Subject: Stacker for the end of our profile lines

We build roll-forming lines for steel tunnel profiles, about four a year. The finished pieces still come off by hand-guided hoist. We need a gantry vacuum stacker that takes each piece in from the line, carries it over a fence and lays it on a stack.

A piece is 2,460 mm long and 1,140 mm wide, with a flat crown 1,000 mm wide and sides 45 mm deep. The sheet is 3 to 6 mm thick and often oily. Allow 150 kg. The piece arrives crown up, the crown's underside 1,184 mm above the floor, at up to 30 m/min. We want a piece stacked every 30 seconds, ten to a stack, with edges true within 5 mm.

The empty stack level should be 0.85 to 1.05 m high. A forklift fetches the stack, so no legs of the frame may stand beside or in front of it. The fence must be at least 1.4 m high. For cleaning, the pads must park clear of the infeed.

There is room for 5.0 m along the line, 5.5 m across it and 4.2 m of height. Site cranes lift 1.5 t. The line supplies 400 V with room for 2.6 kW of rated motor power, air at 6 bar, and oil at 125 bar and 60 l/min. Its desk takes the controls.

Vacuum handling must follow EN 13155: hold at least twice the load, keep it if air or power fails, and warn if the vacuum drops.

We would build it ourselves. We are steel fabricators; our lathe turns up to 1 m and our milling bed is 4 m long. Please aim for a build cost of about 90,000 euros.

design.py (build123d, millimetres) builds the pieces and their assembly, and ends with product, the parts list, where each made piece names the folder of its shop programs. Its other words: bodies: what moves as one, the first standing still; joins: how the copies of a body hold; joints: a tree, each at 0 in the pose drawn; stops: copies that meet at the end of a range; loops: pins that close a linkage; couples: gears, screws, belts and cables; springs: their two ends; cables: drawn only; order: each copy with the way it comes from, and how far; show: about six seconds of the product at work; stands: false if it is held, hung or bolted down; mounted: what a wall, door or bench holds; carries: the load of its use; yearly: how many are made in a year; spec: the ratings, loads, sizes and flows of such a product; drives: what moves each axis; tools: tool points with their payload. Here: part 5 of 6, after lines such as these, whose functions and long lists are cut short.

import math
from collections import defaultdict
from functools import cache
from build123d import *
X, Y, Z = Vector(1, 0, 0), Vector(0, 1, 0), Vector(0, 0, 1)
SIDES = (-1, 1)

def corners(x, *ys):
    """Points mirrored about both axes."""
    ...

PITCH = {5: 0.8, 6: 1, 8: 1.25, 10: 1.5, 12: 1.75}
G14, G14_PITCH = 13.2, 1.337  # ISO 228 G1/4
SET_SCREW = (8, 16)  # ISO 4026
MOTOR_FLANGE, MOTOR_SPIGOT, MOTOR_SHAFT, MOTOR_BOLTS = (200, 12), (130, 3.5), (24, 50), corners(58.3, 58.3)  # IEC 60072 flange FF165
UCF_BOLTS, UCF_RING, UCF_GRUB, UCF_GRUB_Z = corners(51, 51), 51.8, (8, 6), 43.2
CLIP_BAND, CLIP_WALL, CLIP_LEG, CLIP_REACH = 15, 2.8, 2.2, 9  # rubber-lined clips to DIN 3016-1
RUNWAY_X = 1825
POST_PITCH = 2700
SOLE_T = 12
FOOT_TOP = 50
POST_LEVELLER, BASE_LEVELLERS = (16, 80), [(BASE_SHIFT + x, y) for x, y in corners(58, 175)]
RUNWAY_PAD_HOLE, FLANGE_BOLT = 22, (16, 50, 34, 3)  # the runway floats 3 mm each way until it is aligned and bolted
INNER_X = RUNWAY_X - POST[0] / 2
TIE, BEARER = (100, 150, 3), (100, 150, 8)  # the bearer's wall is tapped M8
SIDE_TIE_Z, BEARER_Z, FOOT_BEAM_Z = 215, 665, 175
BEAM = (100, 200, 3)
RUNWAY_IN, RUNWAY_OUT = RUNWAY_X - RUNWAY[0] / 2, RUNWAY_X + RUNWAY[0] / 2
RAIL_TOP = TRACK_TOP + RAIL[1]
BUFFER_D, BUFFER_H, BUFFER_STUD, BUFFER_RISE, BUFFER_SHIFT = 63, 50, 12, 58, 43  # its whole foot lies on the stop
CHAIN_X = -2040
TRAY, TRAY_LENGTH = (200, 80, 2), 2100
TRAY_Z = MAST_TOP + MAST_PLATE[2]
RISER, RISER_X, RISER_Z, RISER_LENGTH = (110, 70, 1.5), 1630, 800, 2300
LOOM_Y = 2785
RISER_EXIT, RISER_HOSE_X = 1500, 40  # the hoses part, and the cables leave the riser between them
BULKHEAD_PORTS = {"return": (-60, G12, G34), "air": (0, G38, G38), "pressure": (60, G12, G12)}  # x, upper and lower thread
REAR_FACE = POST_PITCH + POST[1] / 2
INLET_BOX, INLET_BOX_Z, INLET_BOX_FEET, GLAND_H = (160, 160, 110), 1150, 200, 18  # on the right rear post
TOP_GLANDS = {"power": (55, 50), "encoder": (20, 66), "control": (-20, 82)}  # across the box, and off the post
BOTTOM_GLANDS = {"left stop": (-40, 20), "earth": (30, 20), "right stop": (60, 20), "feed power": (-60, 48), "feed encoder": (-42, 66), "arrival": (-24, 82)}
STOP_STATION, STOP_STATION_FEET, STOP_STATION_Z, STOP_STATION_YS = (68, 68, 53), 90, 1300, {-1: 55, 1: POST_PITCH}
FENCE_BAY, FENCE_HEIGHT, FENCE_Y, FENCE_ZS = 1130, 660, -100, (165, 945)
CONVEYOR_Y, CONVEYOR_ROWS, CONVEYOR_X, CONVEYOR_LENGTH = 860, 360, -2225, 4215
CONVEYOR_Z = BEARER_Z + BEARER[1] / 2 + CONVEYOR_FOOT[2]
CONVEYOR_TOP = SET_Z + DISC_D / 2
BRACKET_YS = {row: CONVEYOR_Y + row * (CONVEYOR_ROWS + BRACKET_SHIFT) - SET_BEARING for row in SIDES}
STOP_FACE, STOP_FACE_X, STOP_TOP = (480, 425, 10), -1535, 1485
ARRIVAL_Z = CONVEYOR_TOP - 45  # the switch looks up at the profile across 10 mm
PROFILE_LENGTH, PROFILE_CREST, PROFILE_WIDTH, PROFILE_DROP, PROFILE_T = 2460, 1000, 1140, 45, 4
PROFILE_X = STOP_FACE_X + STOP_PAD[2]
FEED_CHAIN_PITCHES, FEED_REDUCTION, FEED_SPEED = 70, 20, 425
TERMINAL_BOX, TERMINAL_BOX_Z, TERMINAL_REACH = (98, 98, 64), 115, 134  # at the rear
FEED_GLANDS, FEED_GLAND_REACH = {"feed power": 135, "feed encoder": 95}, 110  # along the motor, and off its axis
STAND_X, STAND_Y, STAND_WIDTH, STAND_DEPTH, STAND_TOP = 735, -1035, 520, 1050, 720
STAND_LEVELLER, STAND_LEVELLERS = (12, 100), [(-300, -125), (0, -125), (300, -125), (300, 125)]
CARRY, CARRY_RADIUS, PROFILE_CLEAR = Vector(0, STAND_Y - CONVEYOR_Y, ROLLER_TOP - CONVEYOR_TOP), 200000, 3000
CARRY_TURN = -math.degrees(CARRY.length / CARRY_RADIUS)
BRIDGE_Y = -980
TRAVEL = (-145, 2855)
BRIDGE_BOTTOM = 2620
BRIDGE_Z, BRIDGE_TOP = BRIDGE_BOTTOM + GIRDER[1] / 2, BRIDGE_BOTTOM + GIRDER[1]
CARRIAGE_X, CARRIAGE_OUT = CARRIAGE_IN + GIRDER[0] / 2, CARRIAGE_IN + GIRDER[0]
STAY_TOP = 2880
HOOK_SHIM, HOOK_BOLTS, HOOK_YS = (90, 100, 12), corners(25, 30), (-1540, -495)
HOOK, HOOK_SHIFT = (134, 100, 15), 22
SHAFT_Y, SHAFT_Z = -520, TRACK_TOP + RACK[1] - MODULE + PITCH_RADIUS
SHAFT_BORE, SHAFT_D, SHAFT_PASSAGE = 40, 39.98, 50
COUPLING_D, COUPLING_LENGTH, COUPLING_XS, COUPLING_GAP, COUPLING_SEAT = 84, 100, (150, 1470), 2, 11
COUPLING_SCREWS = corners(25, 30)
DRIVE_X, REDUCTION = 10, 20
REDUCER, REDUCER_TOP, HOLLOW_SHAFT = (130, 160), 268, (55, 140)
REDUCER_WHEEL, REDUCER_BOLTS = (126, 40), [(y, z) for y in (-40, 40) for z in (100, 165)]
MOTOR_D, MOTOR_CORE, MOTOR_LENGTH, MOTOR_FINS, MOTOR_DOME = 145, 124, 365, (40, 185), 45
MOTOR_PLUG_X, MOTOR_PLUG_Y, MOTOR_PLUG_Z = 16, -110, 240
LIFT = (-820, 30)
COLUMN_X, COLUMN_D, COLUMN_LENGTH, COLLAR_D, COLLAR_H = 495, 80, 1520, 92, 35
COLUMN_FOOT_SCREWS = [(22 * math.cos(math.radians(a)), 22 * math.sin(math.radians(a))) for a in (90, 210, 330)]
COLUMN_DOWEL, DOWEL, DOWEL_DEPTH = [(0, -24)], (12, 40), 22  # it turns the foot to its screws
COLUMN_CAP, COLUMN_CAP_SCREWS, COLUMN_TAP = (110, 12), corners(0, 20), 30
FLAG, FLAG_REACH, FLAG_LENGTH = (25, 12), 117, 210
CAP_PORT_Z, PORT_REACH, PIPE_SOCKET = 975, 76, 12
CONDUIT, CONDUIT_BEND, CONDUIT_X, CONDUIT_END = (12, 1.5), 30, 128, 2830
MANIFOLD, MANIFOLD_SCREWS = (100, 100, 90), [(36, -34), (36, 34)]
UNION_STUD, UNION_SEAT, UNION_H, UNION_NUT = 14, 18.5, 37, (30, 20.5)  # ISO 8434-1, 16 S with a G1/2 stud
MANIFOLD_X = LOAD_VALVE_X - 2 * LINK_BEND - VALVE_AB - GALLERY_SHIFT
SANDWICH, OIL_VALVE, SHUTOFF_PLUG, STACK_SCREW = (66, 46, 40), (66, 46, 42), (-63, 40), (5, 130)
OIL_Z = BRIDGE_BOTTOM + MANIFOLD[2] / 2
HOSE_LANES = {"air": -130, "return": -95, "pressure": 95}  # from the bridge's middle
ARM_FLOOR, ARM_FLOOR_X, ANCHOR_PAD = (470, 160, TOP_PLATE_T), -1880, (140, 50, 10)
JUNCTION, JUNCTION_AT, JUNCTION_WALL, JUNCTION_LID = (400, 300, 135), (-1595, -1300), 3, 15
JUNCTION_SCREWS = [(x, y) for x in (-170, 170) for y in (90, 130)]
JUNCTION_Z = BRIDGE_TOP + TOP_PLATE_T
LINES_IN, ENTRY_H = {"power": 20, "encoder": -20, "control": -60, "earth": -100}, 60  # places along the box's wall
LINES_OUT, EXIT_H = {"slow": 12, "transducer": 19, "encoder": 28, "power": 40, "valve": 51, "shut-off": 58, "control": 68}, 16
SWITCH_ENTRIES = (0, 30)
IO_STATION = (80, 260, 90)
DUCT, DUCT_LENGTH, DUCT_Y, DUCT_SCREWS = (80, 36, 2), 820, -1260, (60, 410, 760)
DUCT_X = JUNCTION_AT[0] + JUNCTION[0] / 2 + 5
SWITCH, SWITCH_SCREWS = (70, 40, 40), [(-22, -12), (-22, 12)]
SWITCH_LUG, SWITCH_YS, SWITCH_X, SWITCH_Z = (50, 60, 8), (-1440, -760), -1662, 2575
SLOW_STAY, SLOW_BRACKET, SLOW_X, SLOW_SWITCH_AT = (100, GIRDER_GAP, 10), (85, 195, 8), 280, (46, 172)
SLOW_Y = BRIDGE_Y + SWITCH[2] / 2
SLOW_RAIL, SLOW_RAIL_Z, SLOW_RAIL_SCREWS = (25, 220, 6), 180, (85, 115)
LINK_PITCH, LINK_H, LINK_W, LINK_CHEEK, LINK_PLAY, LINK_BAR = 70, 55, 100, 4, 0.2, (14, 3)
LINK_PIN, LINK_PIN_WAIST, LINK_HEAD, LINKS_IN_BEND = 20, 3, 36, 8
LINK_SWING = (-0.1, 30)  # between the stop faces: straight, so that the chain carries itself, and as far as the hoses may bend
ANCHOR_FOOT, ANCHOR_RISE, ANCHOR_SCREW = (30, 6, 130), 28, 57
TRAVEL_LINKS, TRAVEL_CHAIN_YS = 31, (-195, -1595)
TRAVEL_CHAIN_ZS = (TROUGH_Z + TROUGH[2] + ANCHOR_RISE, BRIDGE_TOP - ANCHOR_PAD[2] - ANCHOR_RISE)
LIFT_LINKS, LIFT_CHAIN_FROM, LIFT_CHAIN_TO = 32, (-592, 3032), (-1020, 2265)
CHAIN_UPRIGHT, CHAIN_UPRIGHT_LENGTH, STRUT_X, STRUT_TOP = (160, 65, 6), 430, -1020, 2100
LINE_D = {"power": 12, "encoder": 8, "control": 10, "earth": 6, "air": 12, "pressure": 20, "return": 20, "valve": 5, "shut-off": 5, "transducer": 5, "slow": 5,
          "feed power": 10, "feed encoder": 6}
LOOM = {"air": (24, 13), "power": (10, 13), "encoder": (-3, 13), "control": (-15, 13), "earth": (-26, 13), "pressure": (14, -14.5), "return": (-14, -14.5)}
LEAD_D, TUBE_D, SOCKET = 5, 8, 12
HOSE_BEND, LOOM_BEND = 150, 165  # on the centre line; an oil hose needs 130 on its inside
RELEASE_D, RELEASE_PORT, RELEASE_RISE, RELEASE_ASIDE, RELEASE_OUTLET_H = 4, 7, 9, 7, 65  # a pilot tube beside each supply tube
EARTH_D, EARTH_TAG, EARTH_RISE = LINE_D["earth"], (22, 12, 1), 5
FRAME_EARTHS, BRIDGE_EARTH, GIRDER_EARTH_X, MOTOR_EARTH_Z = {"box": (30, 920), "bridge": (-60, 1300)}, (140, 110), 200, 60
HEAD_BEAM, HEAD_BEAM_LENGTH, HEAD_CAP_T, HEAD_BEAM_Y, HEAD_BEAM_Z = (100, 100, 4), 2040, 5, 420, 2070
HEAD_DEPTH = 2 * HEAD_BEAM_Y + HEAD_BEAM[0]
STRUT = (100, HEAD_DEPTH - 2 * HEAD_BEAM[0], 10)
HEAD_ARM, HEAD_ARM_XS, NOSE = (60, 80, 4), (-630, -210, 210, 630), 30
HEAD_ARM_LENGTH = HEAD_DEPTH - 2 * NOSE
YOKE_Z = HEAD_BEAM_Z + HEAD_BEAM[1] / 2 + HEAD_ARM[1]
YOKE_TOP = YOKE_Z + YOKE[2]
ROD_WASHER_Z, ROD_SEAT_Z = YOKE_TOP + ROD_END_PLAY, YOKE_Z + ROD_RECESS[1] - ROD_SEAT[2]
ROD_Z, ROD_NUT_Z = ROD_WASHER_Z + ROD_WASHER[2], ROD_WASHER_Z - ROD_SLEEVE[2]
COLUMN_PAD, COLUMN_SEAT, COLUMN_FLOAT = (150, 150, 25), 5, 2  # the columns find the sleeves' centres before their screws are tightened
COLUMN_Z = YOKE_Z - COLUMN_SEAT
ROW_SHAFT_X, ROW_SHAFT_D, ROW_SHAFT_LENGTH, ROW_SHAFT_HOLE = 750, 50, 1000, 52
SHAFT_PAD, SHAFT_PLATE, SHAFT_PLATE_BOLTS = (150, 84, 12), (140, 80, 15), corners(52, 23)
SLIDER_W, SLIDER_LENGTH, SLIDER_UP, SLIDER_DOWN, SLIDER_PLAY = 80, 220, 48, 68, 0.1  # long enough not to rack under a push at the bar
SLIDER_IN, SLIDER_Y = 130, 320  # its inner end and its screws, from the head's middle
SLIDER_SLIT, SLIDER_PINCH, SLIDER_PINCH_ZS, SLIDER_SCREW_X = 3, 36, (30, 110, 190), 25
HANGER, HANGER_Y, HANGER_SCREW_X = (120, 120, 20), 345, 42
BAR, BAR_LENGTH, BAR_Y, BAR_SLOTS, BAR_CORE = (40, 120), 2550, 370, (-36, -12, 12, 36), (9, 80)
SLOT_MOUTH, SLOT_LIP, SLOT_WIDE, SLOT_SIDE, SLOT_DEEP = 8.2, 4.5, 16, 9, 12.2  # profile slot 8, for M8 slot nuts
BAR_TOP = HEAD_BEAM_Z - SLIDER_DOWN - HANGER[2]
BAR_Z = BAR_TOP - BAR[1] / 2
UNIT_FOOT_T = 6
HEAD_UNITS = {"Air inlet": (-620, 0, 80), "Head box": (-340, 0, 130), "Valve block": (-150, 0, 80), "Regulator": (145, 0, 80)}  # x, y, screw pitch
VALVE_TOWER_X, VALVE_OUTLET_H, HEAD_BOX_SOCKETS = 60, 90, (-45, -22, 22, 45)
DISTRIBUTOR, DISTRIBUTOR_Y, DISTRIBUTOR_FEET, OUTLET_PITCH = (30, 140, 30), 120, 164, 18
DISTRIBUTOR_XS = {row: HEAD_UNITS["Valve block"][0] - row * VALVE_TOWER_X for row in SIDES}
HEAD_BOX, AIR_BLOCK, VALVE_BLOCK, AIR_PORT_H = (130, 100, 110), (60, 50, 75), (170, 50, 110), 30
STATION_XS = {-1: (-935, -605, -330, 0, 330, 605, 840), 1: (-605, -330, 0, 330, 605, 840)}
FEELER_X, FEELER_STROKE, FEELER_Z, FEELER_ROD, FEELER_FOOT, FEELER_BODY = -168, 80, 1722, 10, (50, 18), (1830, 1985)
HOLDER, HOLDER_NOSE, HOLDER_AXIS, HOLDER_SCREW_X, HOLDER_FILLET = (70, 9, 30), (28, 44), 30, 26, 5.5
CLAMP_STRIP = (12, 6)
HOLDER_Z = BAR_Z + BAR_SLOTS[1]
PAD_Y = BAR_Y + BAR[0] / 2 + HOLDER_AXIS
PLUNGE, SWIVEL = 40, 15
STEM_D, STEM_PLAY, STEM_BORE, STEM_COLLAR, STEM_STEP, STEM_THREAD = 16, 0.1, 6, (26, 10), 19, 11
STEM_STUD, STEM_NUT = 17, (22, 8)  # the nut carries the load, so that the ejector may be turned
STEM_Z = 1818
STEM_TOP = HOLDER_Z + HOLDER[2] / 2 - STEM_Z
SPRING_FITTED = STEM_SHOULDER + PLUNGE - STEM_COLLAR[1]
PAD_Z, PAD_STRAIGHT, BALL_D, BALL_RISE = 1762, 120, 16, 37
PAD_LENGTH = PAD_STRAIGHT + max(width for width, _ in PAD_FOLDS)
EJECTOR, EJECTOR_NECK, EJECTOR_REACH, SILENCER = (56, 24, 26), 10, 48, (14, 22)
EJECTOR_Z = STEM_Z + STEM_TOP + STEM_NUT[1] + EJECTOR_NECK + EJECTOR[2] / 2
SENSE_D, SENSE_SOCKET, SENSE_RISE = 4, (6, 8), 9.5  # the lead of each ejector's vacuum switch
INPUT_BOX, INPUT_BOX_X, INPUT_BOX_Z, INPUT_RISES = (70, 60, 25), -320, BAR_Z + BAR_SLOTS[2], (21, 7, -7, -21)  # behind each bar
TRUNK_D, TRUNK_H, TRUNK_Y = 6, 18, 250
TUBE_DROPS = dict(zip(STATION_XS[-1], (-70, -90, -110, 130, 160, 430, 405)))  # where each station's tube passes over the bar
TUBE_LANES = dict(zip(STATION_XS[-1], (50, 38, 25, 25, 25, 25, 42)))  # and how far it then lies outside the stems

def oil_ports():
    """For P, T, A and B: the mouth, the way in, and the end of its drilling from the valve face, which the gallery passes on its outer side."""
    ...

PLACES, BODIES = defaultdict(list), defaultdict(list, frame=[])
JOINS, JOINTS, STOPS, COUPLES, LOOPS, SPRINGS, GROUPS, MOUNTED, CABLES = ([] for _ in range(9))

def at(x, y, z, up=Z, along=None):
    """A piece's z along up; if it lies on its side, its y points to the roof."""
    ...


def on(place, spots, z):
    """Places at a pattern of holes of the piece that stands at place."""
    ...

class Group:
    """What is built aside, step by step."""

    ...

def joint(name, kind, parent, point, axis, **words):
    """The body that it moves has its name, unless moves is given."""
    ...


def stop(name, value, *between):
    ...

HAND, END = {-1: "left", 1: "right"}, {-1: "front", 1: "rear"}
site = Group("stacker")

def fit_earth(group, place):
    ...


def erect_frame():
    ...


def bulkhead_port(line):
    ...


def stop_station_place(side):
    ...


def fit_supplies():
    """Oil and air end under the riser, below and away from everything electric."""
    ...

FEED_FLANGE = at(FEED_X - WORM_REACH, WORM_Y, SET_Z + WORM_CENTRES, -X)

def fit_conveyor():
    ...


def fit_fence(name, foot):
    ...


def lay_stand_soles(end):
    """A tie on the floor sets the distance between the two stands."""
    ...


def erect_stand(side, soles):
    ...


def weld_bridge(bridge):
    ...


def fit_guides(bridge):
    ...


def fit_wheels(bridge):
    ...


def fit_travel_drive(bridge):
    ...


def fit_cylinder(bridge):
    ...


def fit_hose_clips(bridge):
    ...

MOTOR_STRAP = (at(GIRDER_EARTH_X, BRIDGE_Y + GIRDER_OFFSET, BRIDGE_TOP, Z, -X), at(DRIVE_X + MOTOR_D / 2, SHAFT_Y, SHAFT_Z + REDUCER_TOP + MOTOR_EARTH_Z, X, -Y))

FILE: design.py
def fit_bridge_electrics(bridge):
    box = at(*JUNCTION_AT, JUNCTION_Z)
    bridge.put("Junction box", box)
    bridge.also("Terminal station", box * Pos(0, 0, JUNCTION_WALL))
    bridge.also("Entry grommet", box)
    bridge.put("Screw M6x10", *on(box, JUNCTION_SCREWS, JUNCTION_WALL), travel=200)
    fit_earth(bridge, box * Pos(*BRIDGE_EARTH, JUNCTION_WALL) * Rot(0, 0, 180))
    for place in MOTOR_STRAP:
        fit_earth(bridge, place)
    bridge.put("Junction lid", box * Pos(0, 0, JUNCTION[2]))
    duct = at(DUCT_X, DUCT_Y, BRIDGE_TOP)
    bridge.put("Cable duct", duct)
    bridge.put("Screw M5x12", *on(duct, [(x, 0) for x in DUCT_SCREWS], DUCT[2]))
    bridge.put("Duct lid", duct * Pos(DUCT_LENGTH / 2, 0, DUCT[1]))
    slow = at(SLOW_X + SLOW_SWITCH_AT[0], SLOW_Y, STAY_TOP + SLOW_SWITCH_AT[1], -Y)
    for place in [at(SWITCH_X, y, SWITCH_Z, -X, -Z) for y in SWITCH_YS] + [slow]:
        bridge.put("Proximity switch", place)
        bridge.put("Screw M5x50", *on(place, SWITCH_SCREWS, SWITCH[2]))
    back = at(SLOW_X, SLOW_Y + SLOW_BRACKET[2], STAY_TOP, Y)
    bridge.put("Switch rail", back * Pos(0, SLOW_RAIL_Z))
    bridge.put("Screw M5x12", *on(back, [(0, z) for z in SLOW_RAIL_SCREWS], SLOW_RAIL[2]))


def build_station(group, row, x, parent, name, neighbours):
    """A holder that two screws and a strip in the slot clamp anywhere along the bar, with its pad or the feeler."""
    face = at(x, BRIDGE_Y + row * (BAR_Y + BAR[0] / 2), HOLDER_Z, row * Y)
    y, screws = BRIDGE_Y + row * PAD_Y, corners(HOLDER_SCREW_X, 0)
    setting, plunger, swivel = f"{name} setting", f"{name} plunger", f"{name} swivel"
    station = Group(name, plunger)
    holder = station.put("Stem holder", at(x, face.position.Y, HOLDER_Z - HOLDER[2] / 2, Z, row * X), body=setting)
    if name == "feeler":
        sleeve = station.put("Feeler body", at(x, y, FEELER_BODY[0], Z, row * Y), way=-Z, body=setting)
        rod = station.also("Feeler rod", at(x, y, FEELER_Z))
        ends = {0: (rod, sleeve), FEELER_STROKE: (rod, sleeve)}
    else:
        seat = STEM_Z + STEM_COLLAR[1]
        spring = station.put("Stem spring", at(x, y, seat), way=-Z, body=setting)
        stem = station.put("Stem", at(x, y, STEM_Z, Z, row * Y), way=-Z, travel=150)
        inlet = X if x <= 0 else -X
        nut = station.put("Stem nut", at(x, y, STEM_Z + STEM_TOP))
        station.put("Ejector", at(x, y, STEM_Z + STEM_TOP + STEM_NUT[1], Z, inlet))
        station.put("Pad swivel", at(x, y, PAD_Z + BALL_RISE), way=-Z)
        station.also("Suction pad", at(x, y, PAD_Z), swivel)
        SPRINGS.append({"copy": spring, "from": [plunger, [x, y, seat]], "to": [setting, [x, y, seat + SPRING_FITTED]]})
        ends = {0: (nut, holder), PLUNGE: (stem, holder)}
    station.put("Screw M5x8", face * Pos(0, 0, HOLDER_NOSE[1]), body=setting)
    group.put("Clamp strip", face * Pos(0, 0, -SLOT_LIP - CLAMP_STRIP[1]), way=X, travel=BAR_LENGTH / 2 - x + 100, body=setting)
    group.take(station, row * Y)
    group.put("Screw M6x20", *on(face, screws, HOLDER[1]), body=setting)
    reach = [neighbours.get(side, (side * (BAR_LENGTH / 2 + HOLDER[0]) - x,))[0] for side in SIDES]
    joint(setting, "slide", parent, face.position, X, range=reach, holds_by=[holder, f"Gripper bar-{SIDES.index(row) + 1}"], comes_out=len(neighbours) < 2)
    for value, *pair in neighbours.values():
        stop(setting, value, *pair)
    joint(plunger, "slide", setting, (x, y, HOLDER_Z), Z, range=list(ends))
    for value, pair in ends.items():
        stop(plunger, value, *pair)
    if name != "feeler":
        joint(swivel, "ball", plunger, (x, y, PAD_Z + BALL_RISE), Z, range=[-SWIVEL, SWIVEL], slack=True)


PADS = [(row, x) for row in SIDES for x in STATION_XS[row]]


def build_row(row):
    name = f"{END[row]} row"
    group = Group(name, name)
    group.put("Gripper bar", at(-BAR_LENGTH / 2, BRIDGE_Y + row * BAR_Y, BAR_Z, X))
    for side in SIDES:
        x, y = side * ROW_SHAFT_X, BRIDGE_Y + row * SLIDER_Y
        top = at(x, BRIDGE_Y + row * BAR_Y, BAR_TOP)
        group.put("Slot nut", *on(top, corners(HANGER_SCREW_X, 0), -SLOT_LIP), way=side * X, travel=650)
        group.put("Hanger", at(x, BRIDGE_Y + row * HANGER_Y, BAR_TOP, Z, row * X))
        group.put("Screw M8x30", *on(top, corners(HANGER_SCREW_X, 0), HANGER[2]))
        clamp = group.put("Row clamp", at(x, BRIDGE_Y + row * SLIDER_IN, HEAD_BEAM_Z, row * Y), way=Z)
        group.put("Screw M10x40", *on(at(x, y, BAR_TOP, -Z), corners(SLIDER_SCREW_X, 0), 0), travel=200)
        group.put("Screw M8x60", *[at(x - row * SLIDER_W / 2, BRIDGE_Y + row * (SLIDER_IN + z), HEAD_BEAM_Z + SLIDER_PINCH, -row * X) for z in SLIDER_PINCH_ZS])
    back = at(INPUT_BOX_X, BRIDGE_Y + row * (BAR_Y - BAR[0] / 2), INPUT_BOX_Z, -row * Y)
    group.put("Clamp strip", back * Pos(0, 0, -SLOT_LIP - CLAMP_STRIP[1]), way=-X, travel=BAR_LENGTH / 2)
    group.put("Input box", back)
    group.put("Screw M6x20", *on(back, corners(HOLDER_SCREW_X, 0), HOLDER[1]))
    inward, outward = -2 * SLIDER_IN, HEAD_BEAM_Y - HEAD_BEAM[0] / 2 - SLIDER_IN - SLIDER_LENGTH
    # Each row's range holds with the other as drawn; after a large move the push-in tubes are cut anew
    joint(name, "slide", "head", (x, y, HEAD_BEAM_Z), row * Y, range=[inward, outward], holds_by=[clamp, "Row shaft-2"])
    stop(name, inward, "Row clamp-1", "Row clamp-3")
    stop(name, outward, clamp, f"Head beam-{SIDES.index(row) + 1}")

    # Each station: its place, name, half width, and the copy that meets a neighbour.
    stations = [(x, f"pad {k}", PAD_LENGTH / 2, f"Suction pad-{k}") for k, (its_row, x) in enumerate(PADS, 1) if its_row == row]
    stations = sorted(stations + [(FEELER_X, "feeler", FEELER_ROD / 2, "Feeler rod-1")] * (row > 0))
    for k, (x, station, half, widest) in enumerate(stations):
        beside = {side: stations[k + side] for side in SIDES if 0 <= k + side < len(stations)}
        build_station(group, row, x, name, station, {side: (other[0] - x - side * (half + other[2]), widest, other[3]) for side, other in beside.items()})
    return group


def unit_place(piece):
    x, y, _ = HEAD_UNITS[piece]
    return at(x, BRIDGE_Y + y, YOKE_TOP)


def distributor_place(row):
    return at(DISTRIBUTOR_XS[row], BRIDGE_Y + row * DISTRIBUTOR_Y, YOKE_TOP, Z, row * Y)


def build_head():
    head = Group("head", "head")
    beams = head.put("Head beam", *[at(-HEAD_BEAM_LENGTH / 2, BRIDGE_Y + end * HEAD_BEAM_Y, HEAD_BEAM_Z, X) for end in SIDES], way=Z)
    for end, beam in zip(SIDES, beams):
        for side in SIDES:
            head.put("Head beam cap", at(side * HEAD_BEAM_LENGTH / 2, BRIDGE_Y + end * HEAD_BEAM_Y, HEAD_BEAM_Z, side * X), weld=beam)
    arms = head.put("Head arm", *[at(x, BRIDGE_Y - HEAD_ARM_LENGTH / 2, YOKE_Z - HEAD_ARM[1] / 2, Y) for x in HEAD_ARM_XS], way=Z, weld=beams)
    for x, arm in zip(HEAD_ARM_XS, arms):
        head.put("Arm nose", *[at(x, BRIDGE_Y + end * (HEAD_DEPTH - NOSE) / 2, YOKE_Z - HEAD_ARM[1], Z, end * Y) for end in SIDES], weld=arm)
    yoke = head.put("Yoke", at(0, BRIDGE_Y, YOKE_Z), weld=arms)
    head.put("Column pad", *[at(side * COLUMN_X, BRIDGE_Y, YOKE_Z - COLUMN_PAD[2]) for side in SIDES], way=-Z, travel=200, weld=yoke)
    strut = head.put("Chain strut", at(STRUT_X, BRIDGE_Y, STRUT_TOP - STRUT[2]), weld=beams)
    web = LIFT_CHAIN_TO[0] - ANCHOR_RISE - ANCHOR_PAD[2]
    upright = head.put("Chain upright", at(web - CHAIN_UPRIGHT[2], BRIDGE_Y, STRUT_TOP, Z, -Y), weld=strut)
    head.put("Anchor pad", at(web, BRIDGE_Y, LIFT_CHAIN_TO[1] - LINK_PITCH / 2, X), weld=upright)
    faces = [at(side * ROW_SHAFT_X, BRIDGE_Y + end * HEAD_DEPTH / 2, HEAD_BEAM_Z, end * Y) for end in SIDES for side in SIDES]
    for k, face in enumerate(faces):
        head.put("Shaft pad", face, weld=beams[k // 2])
    for row in SIDES:
        head.take(build_row(row), -Z)
    head.put("Row shaft", *[at(side * ROW_SHAFT_X, BRIDGE_Y + ROW_SHAFT_LENGTH / 2, HEAD_BEAM_Z, -Y) for side in SIDES], travel=ROW_SHAFT_LENGTH)
    for face in faces:
        head.put("Shaft plate", face * Pos(0, 0, SHAFT_PAD[2]))
        head.put("Bolt M10x25", *on(face, SHAFT_PLATE_BOLTS, SHAFT_PAD[2] + SHAFT_PLATE[2]))
        head.put("Set screw", face * Pos(0, ROW_SHAFT_D / 2 + SET_SCREW[1], SHAFT_PAD[2] + SHAFT_PLATE[2] / 2) * Rot(-90, 0, 0))
    fittings = {"Air inlet": [("Shutoff knob", Pos(0, 0, AIR_BLOCK[2])), ("Pressure switch", Pos(-AIR_BLOCK[0] / 2, 0, 2 * AIR_PORT_H))],
                "Valve block": [("Valve coil", at(side * VALVE_TOWER_X, 0, VALVE_BLOCK[2], Z, -side * X)) for side in SIDES]}
    for piece, (_, _, pitch) in HEAD_UNITS.items():
        head.put(piece, unit_place(piece))
        for part, place in fittings.get(piece, []):
            head.also(part, unit_place(piece) * place)
        head.put("Screw M6x16", *on(unit_place(piece), corners(0, pitch / 2), UNIT_FOOT_T), travel=200)
    for row in SIDES:
        head.put("Distributor", distributor_place(row))
        head.put("Screw M6x16", *on(distributor_place(row), corners(0, DISTRIBUTOR_FEET / 2), UNIT_FOOT_T))
    return head


def hang_bridge_and_head():
    joint("travel", "slide", "frame", (0, BRIDGE_Y, RAIL_TOP), Y, moves="bridge", range=list(TRAVEL))
    joint("lift", "slide", "bridge", (0, BRIDGE_Y, BRIDGE_BOTTOM), Z, moves="head", range=list(LIFT))
    stop("travel", TRAVEL[0], "Carriage cap-1", "Buffer-1")
    stop("travel", TRAVEL[1], "Carriage cap-2", "Buffer-2")
    stop("lift", LIFT[0], "Column collar-1", "Gland-2")
    bridge = Group("bridge", "bridge")
    for fit in (weld_bridge, fit_guides, fit_wheels, fit_travel_drive, fit_cylinder, fit_hose_clips, fit_bridge_electrics):
        fit(bridge)
    site.take(bridge, Z, 600)
    for side in SIDES:
        for y in HOOK_YS:
            under = at(side * CARRIAGE_X, y, BRIDGE_BOTTOM - HOOK_SHIM[2], -Z, side * X)
            site.put("Hook plate", under * Pos(HOOK_SHIFT, 0), path=[-side * X * 60, -Z * 400], body="bridge")
            site.put("Bolt M10x25", *on(under, HOOK_BOLTS, HOOK[2]), body="bridge")
        top = at(side * COLUMN_X, BRIDGE_Y, COLUMN_Z + COLUMN_LENGTH + COLLAR_H)
        column = Group(f"{HAND[side]} column", "head")
        cap = column.put("Flag cap" if side > 0 else "Column cap", top)
        if side > 0:
            column.put("Flag", top * Pos(-FLAG_REACH, 0, -FLAG_LENGTH), way=-Z, weld=cap)
        column.put("Column collar", top * Pos(0, 0, -COLLAR_H), way=-Z, travel=250)
        foot = at(side * COLUMN_X, BRIDGE_Y, COLUMN_Z)
        bar = column.put("Column", foot, way=-Z, travel=250)
        column.put("Dowel", *on(foot, COLUMN_DOWEL, DOWEL_DEPTH - DOWEL[1]), way=-Z, press=bar)
        column.put("Screw M10x70", *on(top, COLUMN_CAP_SCREWS, COLUMN_CAP[1]))
        site.take(column, Z, 1000)
    site.put("Rod washer", at(0, BRIDGE_Y, ROD_WASHER_Z), way=-Z, body="head")
    site.take(build_head(), -Z, 500)
    feet = [at(side * COLUMN_X + x, BRIDGE_Y + y, YOKE_Z - COLUMN_PAD[2], -Z) for side in SIDES for x, y in COLUMN_FOOT_SCREWS]
    site.put("Screw M12x45", *feet, body="head")
    coupler = Group("rod coupler", "head")
    coupler.put("Rod sleeve", at(0, BRIDGE_Y, ROD_NUT_Z))
    coupler.put("Rod seat", at(0, BRIDGE_Y, ROD_SEAT_Z))
    site.take(coupler, -Z, 120)
    site.put("Rod nut", at(0, BRIDGE_Y, ROD_NUT_Z, -Z), body="head")


class Chain:
    """An energy chain. It leaves its fixed pin along the x of plane, bends toward y, and ends at (reach + sense * stroke, width)."""

    def __init__(self, axis, count, plane, reach, width, sense):
        self.axis, self.count, self.plane, self.reach, self.width, self.sense = axis, count, plane, reach, width, sense
        self.links = [f"{axis} chain {k + 1}" for k in range(count)]

    def pins(self, bends):
        u = v = heading = 0
        for bend in bends:
            heading += bend
            yield u, v, heading
            u, v = u + LINK_PITCH * math.cos(math.radians(heading)), v + LINK_PITCH * math.sin(math.radians(heading))
        yield u, v, 180

    @cache
    def shape(self, value):
        """The link at which the bend starts, and each hinge's angle, with the axis at value."""
        start, turn = (self.count - LINKS_IN_BEND) / 2, 180
        for _ in range(200):
            bends = [turn / LINKS_IN_BEND * max(0, min(k + 1, start + LINKS_IN_BEND) - max(k, start)) for k in range(self.count)]
            *_, (u, v, _) = self.pins(bends)
            if math.hypot(self.reach + self.sense * value - u, self.width - v) < 0.001:
                break
            start += (self.reach + self.sense * value - u) / (4 * LINK_PITCH)
            turn -= math.degrees((self.width - v) / (2 * LINK_PITCH * (self.count - start)))
        return start, bends

    def corners(self, a, b):
        """The values of the axis between a and b at which the bend rolls onto the next link."""
        low, high = sorted(self.shape(value)[0] for value in (a, b))
        for link in range(math.ceil(low + 0.05), math.floor(high - 0.05) + 1):
            value = a
            for _ in range(6):
                value += (link - self.shape(value)[0]) * 2 * LINK_PITCH * self.sense
            yield round(value, 2)

    def angles(self, value):
        """The first and the last hinge follow by themselves."""
        return {link: round(now - drawn, 3) for link, now, drawn in list(zip(self.links, self.shape(value)[1], self.shape(0)[1]))[1:-1]}

    def fit(self, fixed, moving, path, foot_inside):
        bends = self.shape(0)[1]
        self.places = [self.plane.location * Pos(u, v) * Rot(0, 0, heading) for u, v, heading in [(-LINK_PITCH, 0, 0), *self.pins(bends)]]
        self.bodies = [fixed, *self.links, moving]
        group = Group(f"{self.axis} chain")
        anchors = {fixed: self.places[0] * Rot(180 * foot_inside, 0, 0), moving: self.places[-1]}
        group.put("Chain inner anchor" if foot_inside else "Chain anchor", self.places[0], body=fixed)
        for k, (place, body) in enumerate(zip(self.places[1:], self.bodies[1:])):
            link = group.put("Chain anchor" if body == moving else "Chain link", place, way=place.x_axis.direction, travel=80, body=body)
            group.put("Chain pin", place, travel=110, body=body, press=link)
            if body == moving:
                LOOPS.append({"between": [self.links[-1], moving], "at": list(place.position), "axis": list(self.plane.z_dir)})
            else:
                joint(body, "hinge", self.bodies[k], place.position, self.plane.z_dir, range=[round(limit - bends[k], 2) for limit in LINK_SWING], limp=True)
        site.take(group, path=path)
        for body, place in anchors.items():
            screw = "Screw M6x16" if body == "frame" else "Screw M6x12"
            site.put(screw, *[place * Pos(LINK_PITCH / 2, ANCHOR_FOOT[1] - ANCHOR_RISE, side * ANCHOR_SCREW) * Rot(-90, 0, 0) for side in SIDES], travel=80, body=body)

    def way(self, line):
        """Where a line lies in each link."""
        across, inward = LOOM[line]
        return [[body, (place * Pos(LINK_PITCH / 2, inward, -self.sense * across)).position, place.x_axis.direction] for place, body in zip(self.places, self.bodies)]


travel_chain = Chain("travel", TRAVEL_LINKS, Plane((CHAIN_X, TRAVEL_CHAIN_YS[0], TRAVEL_CHAIN_ZS[0]), x_dir=-Y, z_dir=-X),
                     TRAVEL_CHAIN_YS[0] - TRAVEL_CHAIN_YS[1], TRAVEL_CHAIN_ZS[1] - TRAVEL_CHAIN_ZS[0], -1)
lift_chain = Chain("lift", LIFT_LINKS, Plane((LIFT_CHAIN_FROM[0], BRIDGE_Y, LIFT_CHAIN_FROM[1]), x_dir=Z, z_dir=-Y),
                   LIFT_CHAIN_TO[1] - LIFT_CHAIN_FROM[1], LIFT_CHAIN_FROM[0] - LIFT_CHAIN_TO[0], 1)

erect_frame()
fit_conveyor()
fit_supplies()
hang_bridge_and_head()
travel_chain.fit("frame", "bridge", [-Y * 200, Z * 50, -X * 200], foot_inside=False)
lift_chain.fit("bridge", "head", [Z * 850, -Y * 700], foot_inside=True)
for fence, level in zip(("lower fence", "upper fence"), FENCE_ZS):
    fit_fence(fence, level)
stand_soles = {end: lay_stand_soles(end) for end in SIDES}
for hand in SIDES:
    erect_stand(hand, stand_soles)
site.put("Tunnel profile", at(PROFILE_X, CONVEYOR_Y, CONVEYOR_TOP, X), way=Z, body="profile")
joint("profile", "turn-slide", "frame", Vector(-CARRY_RADIUS, CONVEYOR_Y, CONVEYOR_TOP) + CARRY / 2, Z, about=list(CARRY.cross(X).normalized()), loose=True,
      range={"slide": [0, PROFILE_CLEAR], "turn": [CARRY_TURN, 0]})


# ======== Cables, hoses and air tubes


def run(body, radius, *turns, offset=Vector()):
    """A way along straight lines with round corners; offset keeps a line's place in its loom."""
    points = [Vector(turn) for turn in turns]
    ways = [(b - a).normalized() for a, b in zip(points, points[1:])]
    through = [[body, points[0] + offset, ways[0]]]
    for point, before, after in zip(points[1:], ways, ways[1:]):
        angle = before.get_angle(after)
        lead = radius * math.tan(math.radians(angle / 2))
        through.append([body, point - before * lead + offset, before])
        offset = offset.rotate(Axis((0, 0, 0), before.cross(after)), angle)
        through.append([body, point + after * lead + offset, after])
    return through + [[body, points[-1] + offset, ways[-1]]]


def lay(d, through, kind="cable"):
    finish = {"air": "#3f7fc4 plastic", "earth": "#6fa82a plastic"}.get(kind, "black rubber")
    CABLES.append({"d": d, "finish": finish, "through": [[body, [round(v, 1) for v in point], [round(v, 3) for v in way]] for body, point, way in through]})


def bend_of(d):
    return 3.3 * d


def swan_neck(body, d, start, end, way):
    """Between two sockets that face each other out of line."""
    return run(body, bend_of(d), start, start + way * 4 * d, end - way * 4 * d, end)


def line_bend(line):
    return HOSE_BEND if line in ("pressure", "return") else bend_of(LINE_D[line])


def into_riser(line, top):
    """From the bulkhead, the connection box or the post's earth screw to the line's place in the riser."""
    if line in BULKHEAD_PORTS:
        start = bulkhead_port(line) + Z * (2 * SOCKET if line == "air" else UNION_H)
        lane = top.X if line == "air" else RISER_X + math.copysign(RISER_HOSE_X, start.X - RISER_X)
        turns = [start + Z * 75, (lane, top.Y, RISER_Z + 10)] + [(lane, top.Y, top.Z - 200), top - Z * 60] * (line != "air")
    elif line == "earth":
        x, z = FRAME_EARTHS["bridge"]
        start = Vector(RUNWAY_X + x, REAR_FACE + EARTH_RISE, z + EARTH_TAG[0])
        turns = [start + Z * 60, (top.X, start.Y, start.Z + 60), (top.X, top.Y, start.Z + 110)]
    else:
        x, off = TOP_GLANDS[line]
        start = Vector(RUNWAY_X + x, REAR_FACE + off, INLET_BOX_Z + INLET_BOX[1] / 2 + GLAND_H)
        turns = [(start.X, start.Y, RISER_EXIT), (top.X, start.Y, RISER_EXIT), (top.X, top.Y, RISER_EXIT)]
    return run("frame", line_bend(line), start, *turns, top)[:-1]


def to_bridge(line, *turns):
    """Up the riser, over the trays, along the troughs, through the travel chain and on."""
    across, inward = LOOM[line]
    low, high = TRAVEL_CHAIN_ZS[0], TRAY_Z + TRAY[1] / 2 + 2
    loom = run("frame", LOOM_BEND, (CHAIN_X, TRAVEL_CHAIN_YS[0] + 2 * LINK_PITCH, low), (CHAIN_X, LOOM_Y, low), (CHAIN_X, LOOM_Y, high),
               (RISER_X, LOOM_Y, high), (RISER_X, LOOM_Y, RISER_EXIT + 350), offset=Vector(-across, 0, inward))
    *chain, (_, end, _) = travel_chain.way(line)
    return (into_riser(line, loom[-1][1]) + [[body, point, -way] for body, point, way in reversed(loom)] + chain
            + run("bridge", line_bend(line), end, (end.X, turns[0][1], end.Z), *turns))


def through_clips(line):
    """Over the left carriage and both stays."""
    y, rise = BRIDGE_Y + HOSE_LANES[line], LINE_D[line] / 2 + CLIP_WALL
    return (-RUNWAY_X, y, BRIDGE_TOP + rise), (-1520, y, BRIDGE_TOP + rise), (-1380, y, STAY_TOP + rise), (-770, y, STAY_TOP + rise)


def to_head(line, *turns):
    """On through the lift chain."""
    _, *chain, (_, end, _) = lift_chain.way(line)
    return chain + run("head", bend_of(LINE_D[line]), end, (end.X, end.Y, turns[0][2]), *turns)


def into_lift_chain(line, y, z):
    start = lift_chain.way(line)[0][1]
    return (start.X, y, z), (start.X, start.Y, z), start


def lay_bridge_lines():
    (box_x, box_y), entry, level = JUNCTION_AT, JUNCTION_Z + ENTRY_H, JUNCTION_Z + EXIT_H
    below = TRAVEL_CHAIN_ZS[1] - LOOM["air"][1]  # cables and air turn off under the oil hoses
    for line, y in LINES_IN.items():
        lay(LINE_D[line], to_bridge(line, (-1965, box_y + y, below), (-RUNWAY_OUT, box_y + y, entry), (box_x - IO_STATION[0] / 2, box_y + y, entry)), line)
    for line, port in (("pressure", "P"), ("return", "T")):
        y, end = BRIDGE_Y + HOSE_LANES[line], Vector(MANIFOLD_X - UNION_H, BRIDGE_Y, BRIDGE_BOTTOM) + oil_ports()[port][0]
        lay(LINE_D[line], to_bridge(line, *through_clips(line), (-630, y, end.Z), (-450, y, end.Z), (-340, end.Y, end.Z), end))

    def from_box(line, *turns):
        y = box_y + LINES_OUT[line]
        radius = CONDUIT_BEND if line == "transducer" else bend_of(LINE_D[line])
        return run("bridge", radius, (box_x + IO_STATION[0] / 2, y, level), (turns[0][0], y, level), *turns)

    plug_y, plug_z = SHAFT_Y + MOTOR_PLUG_Y, SHAFT_Z + REDUCER_TOP + MOTOR_PLUG_Z
    for line, side in (("power", -1), ("encoder", 1)):
        x = DRIVE_X + side * MOTOR_PLUG_X
        lay(LINE_D[line], from_box(line, (side * 85, BRIDGE_Y + 120, level), (x, BRIDGE_Y + 210, level), (x, plug_y, level), (x, plug_y, plug_z)))
    valve_y = BRIDGE_Y - MANIFOLD[1] / 2 - 2 * SANDWICH[2] - OIL_VALVE[2] / 2
    lay(LINE_D["valve"], from_box("valve", (MANIFOLD_X, valve_y, level), (MANIFOLD_X, valve_y, OIL_Z + OIL_VALVE[1] / 2 + 25)))
    coil = Vector(MANIFOLD_X + SHUTOFF_PLUG[0], BRIDGE_Y - (MANIFOLD[1] + SANDWICH[2]) / 2, OIL_Z + SHUTOFF_PLUG[1])
    lay(LINE_D["shut-off"], from_box("shut-off", (coil.X, coil.Y, level), coil))
    port_z, under = BRIDGE_BOTTOM + CAP_PORT_Z, CONDUIT_END - 50
    lay(LINE_D["transducer"], from_box("transducer", (190, BRIDGE_Y - 170, level), (190, BRIDGE_Y - 170, under), (CONDUIT_X, BRIDGE_Y, under), (CONDUIT_X, BRIDGE_Y, port_z), (PORT_REACH - PIPE_SOCKET, BRIDGE_Y, port_z)))
    x, socket = SLOW_X + SLOW_SWITCH_AT[0], SWITCH[1] / 2 + SOCKET
    lay(LINE_D["slow"], from_box("slow", (x, BRIDGE_Y, level), (x, BRIDGE_Y, STAY_TOP + SLOW_SWITCH_AT[1] - socket)))
    for y, gland in zip(SWITCH_YS, SWITCH_ENTRIES):
        x, rise_x, rise_y = SWITCH_X - SWITCH[2] / 2, box_x + gland, box_y + JUNCTION[1] / 2 + 56
        lay(LEAD_D, run("bridge", bend_of(LEAD_D), (x, y + socket, SWITCH_Z), (x, y + 80, SWITCH_Z), (rise_x, y + 80, SWITCH_Z), (rise_x, rise_y, SWITCH_Z), (rise_x, rise_y, entry), (rise_x, box_y + IO_STATION[1] / 2, entry)))

    port, box, lane = YOKE_TOP + AIR_PORT_H, HEAD_UNITS["Head box"][0] - 40, BRIDGE_Y + HOSE_LANES["air"]
    lay(LINE_D["control"], from_box("control", (-500, BRIDGE_Y - 160, level + 5), *into_lift_chain("control", BRIDGE_Y - 160, level + 5))
        + to_head("control", (-770, BRIDGE_Y - 100, STRUT_TOP + 30), (-770, BRIDGE_Y - 100, port + 65), (-660, BRIDGE_Y - 100, port + 65), (-560, BRIDGE_Y - 120, port),
                  (box, BRIDGE_Y - 120, port), (box, BRIDGE_Y - HEAD_BOX[1] / 2 - SOCKET, port)))
    lay(LINE_D["air"], to_bridge("air", (-1920, lane, below), *through_clips("air"), *into_lift_chain("air", lane, BRIDGE_TOP + 12))
        + to_head("air", (-740, BRIDGE_Y, STRUT_TOP + 40), (-740, BRIDGE_Y, port), (HEAD_UNITS["Air inlet"][0] - AIR_BLOCK[0] / 2 - SOCKET, BRIDGE_Y, port)), "air")

def lay_head_lines():
    def point(unit, x, y, z):
        return (unit_place(unit) * Pos(x, y, z)).position

    def behind(d, start, end, depth, kind="cable"):
        """Between two sockets that face the rear."""
        lay(d, run("head", bend_of(d), start, (start.X, BRIDGE_Y + depth, start.Z), (end.X, BRIDGE_Y + depth, end.Z), end), kind)

    mouth = AIR_BLOCK[1] / 2 + SOCKET
    behind(LINE_D["air"], point("Air inlet", 20, mouth, AIR_PORT_H), point("Regulator", 20, mouth, 2 * AIR_PORT_H), 95, "air")
    behind(LINE_D["air"], point("Regulator", -20, mouth, 2 * AIR_PORT_H), point("Valve block", -40, mouth, AIR_PORT_H), 81, "air")
    sockets = [point("Head box", x, HEAD_BOX[1] / 2 + SOCKET, 2 * AIR_PORT_H) for x in HEAD_BOX_SOCKETS]
    behind(LEAD_D, point("Air inlet", -62, 18, 100), sockets[0], 110)
    for side, socket in zip((1, -1), sockets[2:]):
        behind(LEAD_D, point("Valve block", side * VALVE_TOWER_X, 16, VALVE_BLOCK[2] + 13), socket, 95 + 10 * side)
    top = Vector(FEELER_X, BRIDGE_Y + PAD_Y, FEELER_BODY[1])
    lay(LEAD_D, run("head", bend_of(LEAD_D), sockets[1], (sockets[1].X, BRIDGE_Y + 250, sockets[1].Z), (sockets[1].X, BRIDGE_Y + 250, top.Z + 22), top + Z * 22, top))
    for row in SIDES:
        inlet = distributor_place(row).position + Z * (DISTRIBUTOR[2] + SOCKET)
        z = YOKE_TOP + VALVE_OUTLET_H
        lay(LINE_D["air"], run("head", bend_of(LINE_D["air"]), (inlet.X, BRIDGE_Y + row * (18 + SOCKET), z), (inlet.X, inlet.Y, z), inlet), "air")
        start = Vector(inlet.X, BRIDGE_Y + row * (18 + SOCKET), YOKE_TOP + RELEASE_OUTLET_H)
        end = distributor_place(row).position + Vector(0, -row * (DISTRIBUTOR[0] / 2 + SOCKET), DISTRIBUTOR[2] / 2)
        lay(RELEASE_D, swan_neck("head", RELEASE_D, start, end, row * Y), "air")
    for k, (row, x) in enumerate(PADS, 1):
        socket = sorted(STATION_XS[row], key=TUBE_DROPS.get).index(x) - 3
        outlet = distributor_place(row).position + Vector(socket * OUTLET_PITCH, row * (DISTRIBUTOR[0] / 2 + SOCKET), DISTRIBUTOR[2] / 2)
        inlet, drop, gap = 1 if x <= 0 else -1, TUBE_DROPS[x], BAR_TOP + HANGER[2]
        inside, outside, y = BRIDGE_Y + row * 280, BRIDGE_Y + row * (PAD_Y + TUBE_LANES[x]), BRIDGE_Y + row * PAD_Y
        sag = [(drop - inlet * 110, outside, EJECTOR_Z + 3), (x + inlet * 160, outside, EJECTOR_Z + 3)] if abs(drop - x) > 350 else []
        middle, port = [(drop, inside, YOKE_TOP), (drop, inside, gap)], Vector(x + inlet * EJECTOR_REACH, y, EJECTOR_Z)
        for d, rise, aside in ((TUBE_D, 0, 0), (RELEASE_D, RELEASE_RISE, math.copysign(RELEASE_ASIDE, port.X + inlet * 30 - drop))):
            turns = [outlet, outlet + Y * row * (50 - 9 * socket), *[Vector(turn) + Vector(aside, row * rise, 0) for turn in middle],
                     *[Vector(turn) + X * aside for turn in [(drop, outside, gap), *sag]], port + X * inlet * 30, port]
            through = run("head", bend_of(TUBE_D), *[turn + Z * rise for turn in turns])
            for last in through[-3:]:
                last[0] = f"pad {k} plunger"
            lay(d, through, "air")


def lay_vacuum_leads():
    """Each switch's lead passes over the bar to the input box; a trunk runs from there to the head box."""
    for row in SIDES:
        y, back, over = BRIDGE_Y + row * PAD_Y, BRIDGE_Y + row * (BAR_Y - BAR[0] / 2), BAR_TOP + 12
        lane, rises = back - row * SENSE_SOCKET[0], {side: iter(INPUT_RISES) for side in SIDES}
        for x in sorted(STATION_XS[row], key=lambda x: abs(x - INPUT_BOX_X)):
            away, side = -1 if x <= 0 else 1, -1 if x < INPUT_BOX_X else 1
            start = Vector(x + away * (EJECTOR[0] / 2 + SENSE_SOCKET[1]), y, EJECTOR_Z + SENSE_RISE)
            end = Vector(INPUT_BOX_X + side * (INPUT_BOX[0] / 2 + SENSE_SOCKET[1]), lane, INPUT_BOX_Z + next(rises[side]))
            drop = start.X + away * 4 * SENSE_D
            through = run(f"{END[row]} row", bend_of(SENSE_D), start, (drop, y, start.Z), (drop, y, over), (drop, lane, over), (drop, lane, end.Z), end)
            for first in through[:4]:
                first[0] = f"pad {PADS.index((row, x)) + 1} plunger"
            lay(SENSE_D, through)
        start = Vector(INPUT_BOX_X, back - row * (INPUT_BOX[2] + SOCKET), INPUT_BOX_Z)
        end = Vector(INPUT_BOX_X, BRIDGE_Y + row * (HEAD_BOX[1] / 2 + SOCKET), YOKE_TOP + TRUNK_H)
        through = run("head", bend_of(TRUNK_D), start, *[(INPUT_BOX_X, BRIDGE_Y + row * TRUNK_Y, point.Z) for point in (start, end)], end)
        through[0][0] = f"{END[row]} row"
        lay(TRUNK_D, through)


def bottom_gland(line):
    x, off = BOTTOM_GLANDS[line]
    return Vector(RUNWAY_X + x, REAR_FACE + off, INLET_BOX_Z - INLET_BOX[1] / 2 - GLAND_H)


def lay_frame_lines():
    def to_box(line, *turns):
        """The last turn lies beside the right rear post."""
        (x, _, z), end, d = turns[-1], bottom_gland(line), LINE_D.get(line, LEAD_D)
        lay(d, run("frame", bend_of(d), *turns, (x, end.Y, z), (end.X, end.Y, z), end))

    left, right = [(stop_station_place(side) * Pos(STOP_STATION[0] / 2 + GLAND_H, 0, SOCKET)).position for side in SIDES]
    tie, beam, inside = SIDE_TIE_Z + TIE[1] / 2 + 4, FOOT_BEAM_Z + TIE[1] / 2 + 4, INNER_X - 50
    to_box("left stop", left, (left.X, left.Y, tie), (left.X, 200, tie), (-RUNWAY_X, 300, tie), (-RUNWAY_X, POST_PITCH - 300, tie), (-inside, POST_PITCH - 200, tie),
           (-inside, POST_PITCH, beam), (inside - 100, POST_PITCH, beam), (inside, POST_PITCH, tie))
    to_box("right stop", right, (right.X, right.Y, 1000))
    # The conveyor's leads run along the inside of its rear beam, and on along the right bearer.
    starts = {line: [(FEED_FLANGE * Pos(-FEED_GLAND_REACH, -TERMINAL_BOX[0] / 2 - GLAND_H, z)).position] for line, z in FEED_GLANDS.items()}
    socket = Vector(STOP_FACE_X + SWITCH[2] / 2, CONVEYOR_Y + SWITCH[1] / 2 + SOCKET, ARRIVAL_Z)
    starts["arrival"] = [socket, socket + Y * 5 * LEAD_D]
    for k, (line, start) in enumerate(starts.items()):
        y, high, low = BRACKET_YS[1] - BEAM[0] / 2 - 7, CONVEYOR_Z + 135 + 12 * k, BEARER_Z + 12 * k
        bearer, beside, (x, drop, _) = RUNWAY_X - BEARER[0] / 2 - 31 + 12 * k, INNER_X - 8 - 12 * k, start[-1]
        to_box(line, *start, (x, drop, high), (x, y, high), (bearer, y, high), (bearer, y, low), (bearer, POST_PITCH - 300, low),
               (beside, POST_PITCH - 200, low), (beside, POST_PITCH, low), (beside, POST_PITCH, high))


def lay_earth_leads():
    """Frame, bridge and motor each have a screw of their own, so that no fault current crosses a wheel or a bearing."""
    reach, (x, z) = EARTH_TAG[0], FRAME_EARTHS["box"]
    frame = swan_neck("frame", EARTH_D, bottom_gland("earth"), Vector(RUNWAY_X + x, REAR_FACE + EARTH_RISE, z + reach), -Z)
    floor = Vector(JUNCTION_AT[0], JUNCTION_AT[1] + BRIDGE_EARTH[1], JUNCTION_Z + JUNCTION_WALL)
    bridge = swan_neck("bridge", EARTH_D, floor + Vector(IO_STATION[0] / 2, 0, 15), floor + Vector(BRIDGE_EARTH[0] - reach, 0, EARTH_RISE), X)
    start, end = [(place * Pos(reach, 0, EARTH_RISE)).position for place in MOTOR_STRAP]
    motor = run("bridge", bend_of(EARTH_D), start, (end.X, start.Y, start.Z), (end.X, start.Y, end.Z), end)
    for through in (frame, bridge, motor):
        lay(EARTH_D, through, "earth")


lay_bridge_lines()
lay_head_lines()
lay_vacuum_leads()
lay_frame_lines()
lay_earth_leads()


def stacking_cycle():
    """Back to the conveyor, down onto the profile, up with it, forward over the fence, down onto the stands, and up again.

    Once the profile has left, the conveyor runs toward the stop for the next one.
    """
    touch, lead, give = CONVEYOR_TOP + PROFILE_T - PAD_Z, PAD_Z - FEELER_Z, 3
    feet = [(f"pad {k} plunger", x, 0) for k, (_, x) in enumerate(PADS, 1)]
    feet.append(("feeler plunger", FEELER_X, lead))
    # Each stroke: the axis's chain, its target, and whether the pads hold the profile.
    strokes = [(travel_chain, CONVEYOR_Y - BRIDGE_Y, False), (lift_chain, touch - PLUNGE / 2, False), (lift_chain, touch - give, False), (lift_chain, 0, True),
               (travel_chain, STAND_Y - BRIDGE_Y, True), (lift_chain, touch + CARRY.Z - give / 2, True), (lift_chain, 0, False)]
    now, share, raised, fed, show = {"travel": 0, "lift": 0}, 0, 0, 0, []
    for chain, target, holding in strokes:
        start, speed = now[chain.axis], 1400 if chain is travel_chain else 800
        contacts = [touch + raised + gap for gap in (give, lead + give)] if chain is lift_chain and not holding else []
        values = {*chain.corners(start, target), *[value for value in contacts if (value - start) * (value - target) < 0], target}
        for value in sorted(values, reverse=target < start):
            seconds = abs(value - now[chain.axis]) / speed
            now[chain.axis] = value
            if holding:
                share, raised = (BRIDGE_Y + now["travel"] - CONVEYOR_Y) / CARRY.Y, now["lift"] - touch + give
            fed += 2 * FEED_SPEED * seconds * (share > 0)
            move = now | {"feed": round(-fed, 1), "profile.slide": raised - share * CARRY.Z, "profile.turn": share * CARRY_TURN}
            move |= {name: round(max(0, touch + raised + share * CARRY.Z * x / CARRY_RADIUS + ahead - now["lift"]), 2) for name, x, ahead in feet}
            show.append({"move": move | travel_chain.angles(now["travel"]) | lift_chain.angles(now["lift"]), "seconds": round(max(seconds, 0.06), 2), "steady": True})
    return show


# ======== Materials, finishes and what is bought

S355, S235, C45, ALUMINIUM = "structural steel S355", "mild steel S235", "steel C45", "aluminium 6061-T6"
BLUE, LIGHT_BLUE, YELLOW, ORANGE, GREY, CREAM = "#1f74b8 paint", "#6f9cc4 paint", "#cfa608 paint", "#e2521c paint", "#62665f paint", "#d8d2b4 paint"
ZINC, BRIGHT, BLACK = "zinc steel", "bright steel", "black plastic"

MADE = {
    (S355, BLUE): [
        "Left front post", "Right front post", "Left rear post", "Right rear post", "Base plate", "Sole plate", "Post gusset", "Post cap", "Inlet plate",
        "Side tie", "Bearer", "Foot beam", "Tie plate", "Front beam", "Beam plate", "Top tie", "Top tie plate", "Top tie pad",
        "Runway", "Runway cap", "Runway pad", "Saddle", "Track plate", "Rail", "Rack shoulder", "End stop", "Switch target", "Trough bracket", "Trough pad", "Mast foot", "Tray mast", "Mast plate",
        "Knee brace", "Knee plate", "Knee pad", "Brace plate", "Brace pad", "Conveyor beam", "Conveyor cap", "Conveyor foot", "Stop bearer", "Stop seat", "Idler lug",
        "Stand leg", "Stand cross beam", "Stand side beam", "Stand cap", "Stand foot", "Stand sole", "Stand ear", "Roller arm", "Arm hub", "Arm eye", "Roller upright", "Roller guard"],
    (S235, BLUE): ["Chain trough", "Cable trough", "Fence rail", "Fence stile", "Fence end stile", "Fence spacer", "Left chain guard", "Right chain guard", "Chain guard end", "Guard stay"],
    (S355, LIGHT_BLUE): ["Wheel bracket"],
    (S355, YELLOW): [
        "Front girder", "Rear girder", "Carriage", "Carriage cap", "Corner gusset", "Deck", "Diaphragm", "Guide sleeve", "Hook shim", "Hook plate",
        "Wheel pad", "Bearing pad", "Bearing bracket", "Torque lug", "Torque arm", "Chain arm", "Chain arm floor", "Anchor pad", "Chain post", "Box shelf",
        "Switch lug", "Switch stay", "Switch bracket", "Conduit stay", "Column cap", "Flag cap", "Flag", "Yoke", "Column pad", "Head arm", "Arm nose",
        "Head beam", "Head beam cap", "Chain strut", "Chain upright", "Shaft pad", "Housing pad", "Hose stay", "Hose arm",
        "Conveyor rail", "Bracket pad", "Stop face", "Stop side", "Stop back", "Stop cap", "Front stop cheek", "Rear stop cheek", "Stop foot"],
    (S235, YELLOW): ["Pinion guard", "Guard end", "Guard foot"],
    (S235, "dark grey paint"): ["Stand tie"],
    (S355, "blackened steel"): ["Oil manifold", "Bulkhead", "Pinion housing"],
    (S235, ZINC): ["Clamp strip", "Shaft plate", "Switch rail", "End washer", "Gland", "Column collar", "Roller", "Feed pipe", "Link pipe", "Conduit", "Wheel spacer", "Rod washer"],
    ("galvanised steel DX51D", ZINC): ["Left tray", "Right tray", "Riser", "Top tie shim"],
    (C45, BRIGHT): ["Roller axle", "Centre shaft", "Line shaft", "Pinion shaft", "Row shaft", "Wheel shaft", "Feed shaft"],
    (C45, ZINC): ["Conveyor wheel"],
    (C45, ORANGE): ["Guide wheel", "Floating wheel"],
    (S355, ORANGE): ["Wheel stub", "Stub flange"],
    (C45, "chrome"): ["Column"],
    ("case-hardening steel 16MnCr5", "blackened steel"): ["Pinion"],
    (C45, "blackened steel"): ["Rod sleeve"],
    ("phosphor bronze", "bronze"): ["Guide bush", "Rod seat"],
    ("stainless steel 303", "stainless steel"): ["Stem"],
    ("spring steel", BRIGHT): ["Stem spring"],
    (ALUMINIUM, "aluminium"): ["Row clamp", "Hanger"],
    (ALUMINIUM, "black anodised aluminium"): ["Stem holder"],
    ("aluminium 6063-T6", "aluminium"): ["Gripper bar"],
}


def thread(d, start, way, length, male=False, pitch=None):
    return {"male": male, "d": d, "pitch": pitch or PITCH[d], "from": list(start), "to": list(Vector(start) + way * length)}


def unit(name, **parts):
    """The parts of one bought unit, each as (material, finish, grams, threads...)."""
    return {part.replace("_", " "): {"bought": name, "material": material, "finish": finish, "grams": grams} | ({"threads": threads} if threads else {})
            for part, (material, finish, grams, *threads) in parts.items()}


MOTOR_BLUE, MOTOR_DARK = "#5b7f95 paint", "#27414d paint"
BOUGHT = {
    **{name: {"bought": name.replace("Bolt", "ISO4017").replace("Screw", "ISO4762")} for name in PLACES if name.startswith(("Bolt M", "Screw M"))},
    "Set screw": {"bought": "ISO4026 M8x16"},
    "Grub screw": {"bought": "ISO4026 M8x6"},
    "Dowel": {"bought": "ISO2338 12x40"},
    "Roller inner ring": {"bought": "BEARING 6205"},
    "Roller outer ring": {"bought": "BEARING 6205"},
    "Bracket inner ring": {"bought": "BEARING 6005"},
    "Bracket outer ring": {"bought": "BEARING 6005"},
    "Washer": {"bought": "ISO7089 M10"},
    "Small circlip": {"bought": "shaft circlip DIN 471 25 x 1.2, groove 23.9 x 1.3", "material": "spring steel", "finish": "blackened steel", "flexible": True},
    "Large circlip": {"bought": "shaft circlip DIN 471 40 x 1.75, groove 37.5 x 1.85", "material": "spring steel", "finish": "blackened steel", "flexible": True},
    "Tunnel profile": {"bought": "roll-formed tunnel profile, 4 mm", "material": S235, "finish": "grey paint", "prop": True},
    **unit("ball bearing 6208-2RS, 40 x 80 x 18, 32 kN", Wheel_inner_ring=("bearing steel 100Cr6", BRIGHT, 130), Wheel_outer_ring=("bearing steel 100Cr6", BRIGHT, 240)),
    **unit("self-aligning ball bearing 2207-2RS, 35 x 72 x 23, 19 kN", Pinion_inner_ring=("bearing steel 100Cr6", BRIGHT, 130), Pinion_outer_ring=("bearing steel 100Cr6", BRIGHT, 280)),
    **unit("hexagon flange bolt EN 1665 M16 x 50, 8.8", Flange_bolt=("steel", ZINC, 140, thread(FLANGE_BOLT[0], (0, 0, 0), -Z, FLANGE_BOLT[1], male=True, pitch=2))),
    **unit("pipe lock nut G1/4", Stem_nut=("brass", BRIGHT, 19, thread(G14, (0, 0, 0), Z, STEM_NUT[1], pitch=G14_PITCH))),
    **unit("self-aligning ball bearing in a four-bolt housing, bore 40, 29.6 kN", Flange_bearing=("cast iron", "green paint", 1620),
           Flange_bearing_ring=("bearing steel 100Cr6", BRIGHT, 280, *[thread(8, way * SHAFT_BORE / 2 + Z * UCF_GRUB_Z, way, (UCF_RING - SHAFT_BORE) / 2) for way in (X, Y)])),
    **unit("levelling screw M16 x 80 with lock nut, 8.8", Post_leveller=("steel", ZINC, 175, thread(POST_LEVELLER[0], -Z * POST_LEVELLER[1], Z, FOOT_TOP - SOLE_T, male=True, pitch=2))),
    **unit("levelling screw M12 x 100 with lock nut, 8.8", Stand_leveller=("steel", ZINC, 108, thread(STAND_LEVELLER[0], -Z * STAND_LEVELLER[1], Z, FOOT_TOP - SOLE_T, male=True))),
    **unit("T-slot nut for profile, slot 8, M8, drop-in with ball, steel", Slot_nut=("mild steel", ZINC, 12.6, thread(8, (0, 0, 1.2), -Z, 7.6))),
    **unit("parallel key DIN6885 A 8 x 7 x 32, steel C45", Motor_key=(C45, BRIGHT, 13)),
    **unit("parallel key DIN6885 A 8 x 7 x 28, steel C45", Wheel_key=(C45, BRIGHT, 11.5)),
    **unit("parallel key DIN6885 A 10 x 8 x 63, steel C45", Feed_key=(C45, BRIGHT, 38)),
    **unit("parallel key DIN6885 A 10 x 8 x 32, steel C45", Pinion_key=(C45, BRIGHT, 19)),
    **unit("parallel key DIN6885 A 12 x 8 x 50, steel C45", Reducer_key=(C45, BRIGHT, 36)),
    **unit("gear rack, module 3, 30 x 30, 330 teeth, hardened, cross-drilled", Rack=(C45, "blackened steel", 19400)),
    **unit("rubber crane buffer 63 x 50, 200 J, 25 kN, stud M10", Buffer=("rubber", "black rubber", 230, thread(10, (0, 0, 0), -Z, BUFFER_STUD, male=True))),
    **unit("two-piece rigid clamp coupling, bore 40, 400 N m", Coupling_cap=("steel", "blackened steel", 1500),
           Coupling_base=("steel", "blackened steel", 1580, *[thread(8, (x, y, COUPLING_GAP / 2), Z, 23) for x, y in COUPLING_SCREWS])),
    **unit("helical bevel reducer 20:1, 250 N m, hollow shaft 40, keyed motor adapter",
           Reducer_case=("cast iron", MOTOR_BLUE, 15000, *[thread(10, (x, y, REDUCER_TOP), -Z, MOTOR_FLANGE[1]) for x, y in MOTOR_BOLTS], *[thread(10, (-REDUCER[0] / 2, y, z), X, 20) for y, z in REDUCER_BOLTS]),
           Reducer_output=("steel", BRIGHT, 4300), Reducer_input=("steel", BRIGHT, 1200)),
    **unit("AC servo motor 400 V 1.5 kW, 4.8 N m, 3000 rpm, 3.4 A, with 24 V 6 N m spring brake and absolute encoder",
           Motor_stator=("aluminium and steel", MOTOR_BLUE, 7200, thread(6, (MOTOR_D / 2, 0, MOTOR_EARTH_Z), -X, 12)), Motor_rotor=("steel", BRIGHT, 2800),
           Motor_brake=("steel", "blackened steel", 1100), Motor_encoder=("aluminium", "aluminium", 200), Motor_plug=("zinc", "dark grey paint", 120),
           Motor_plate=("aluminium", "aluminium", 5)),
    **unit("bonded torque-arm bush 12 x 30 x 14, steel sleeves", Torque_bush=("steel", "blackened steel", 40)),
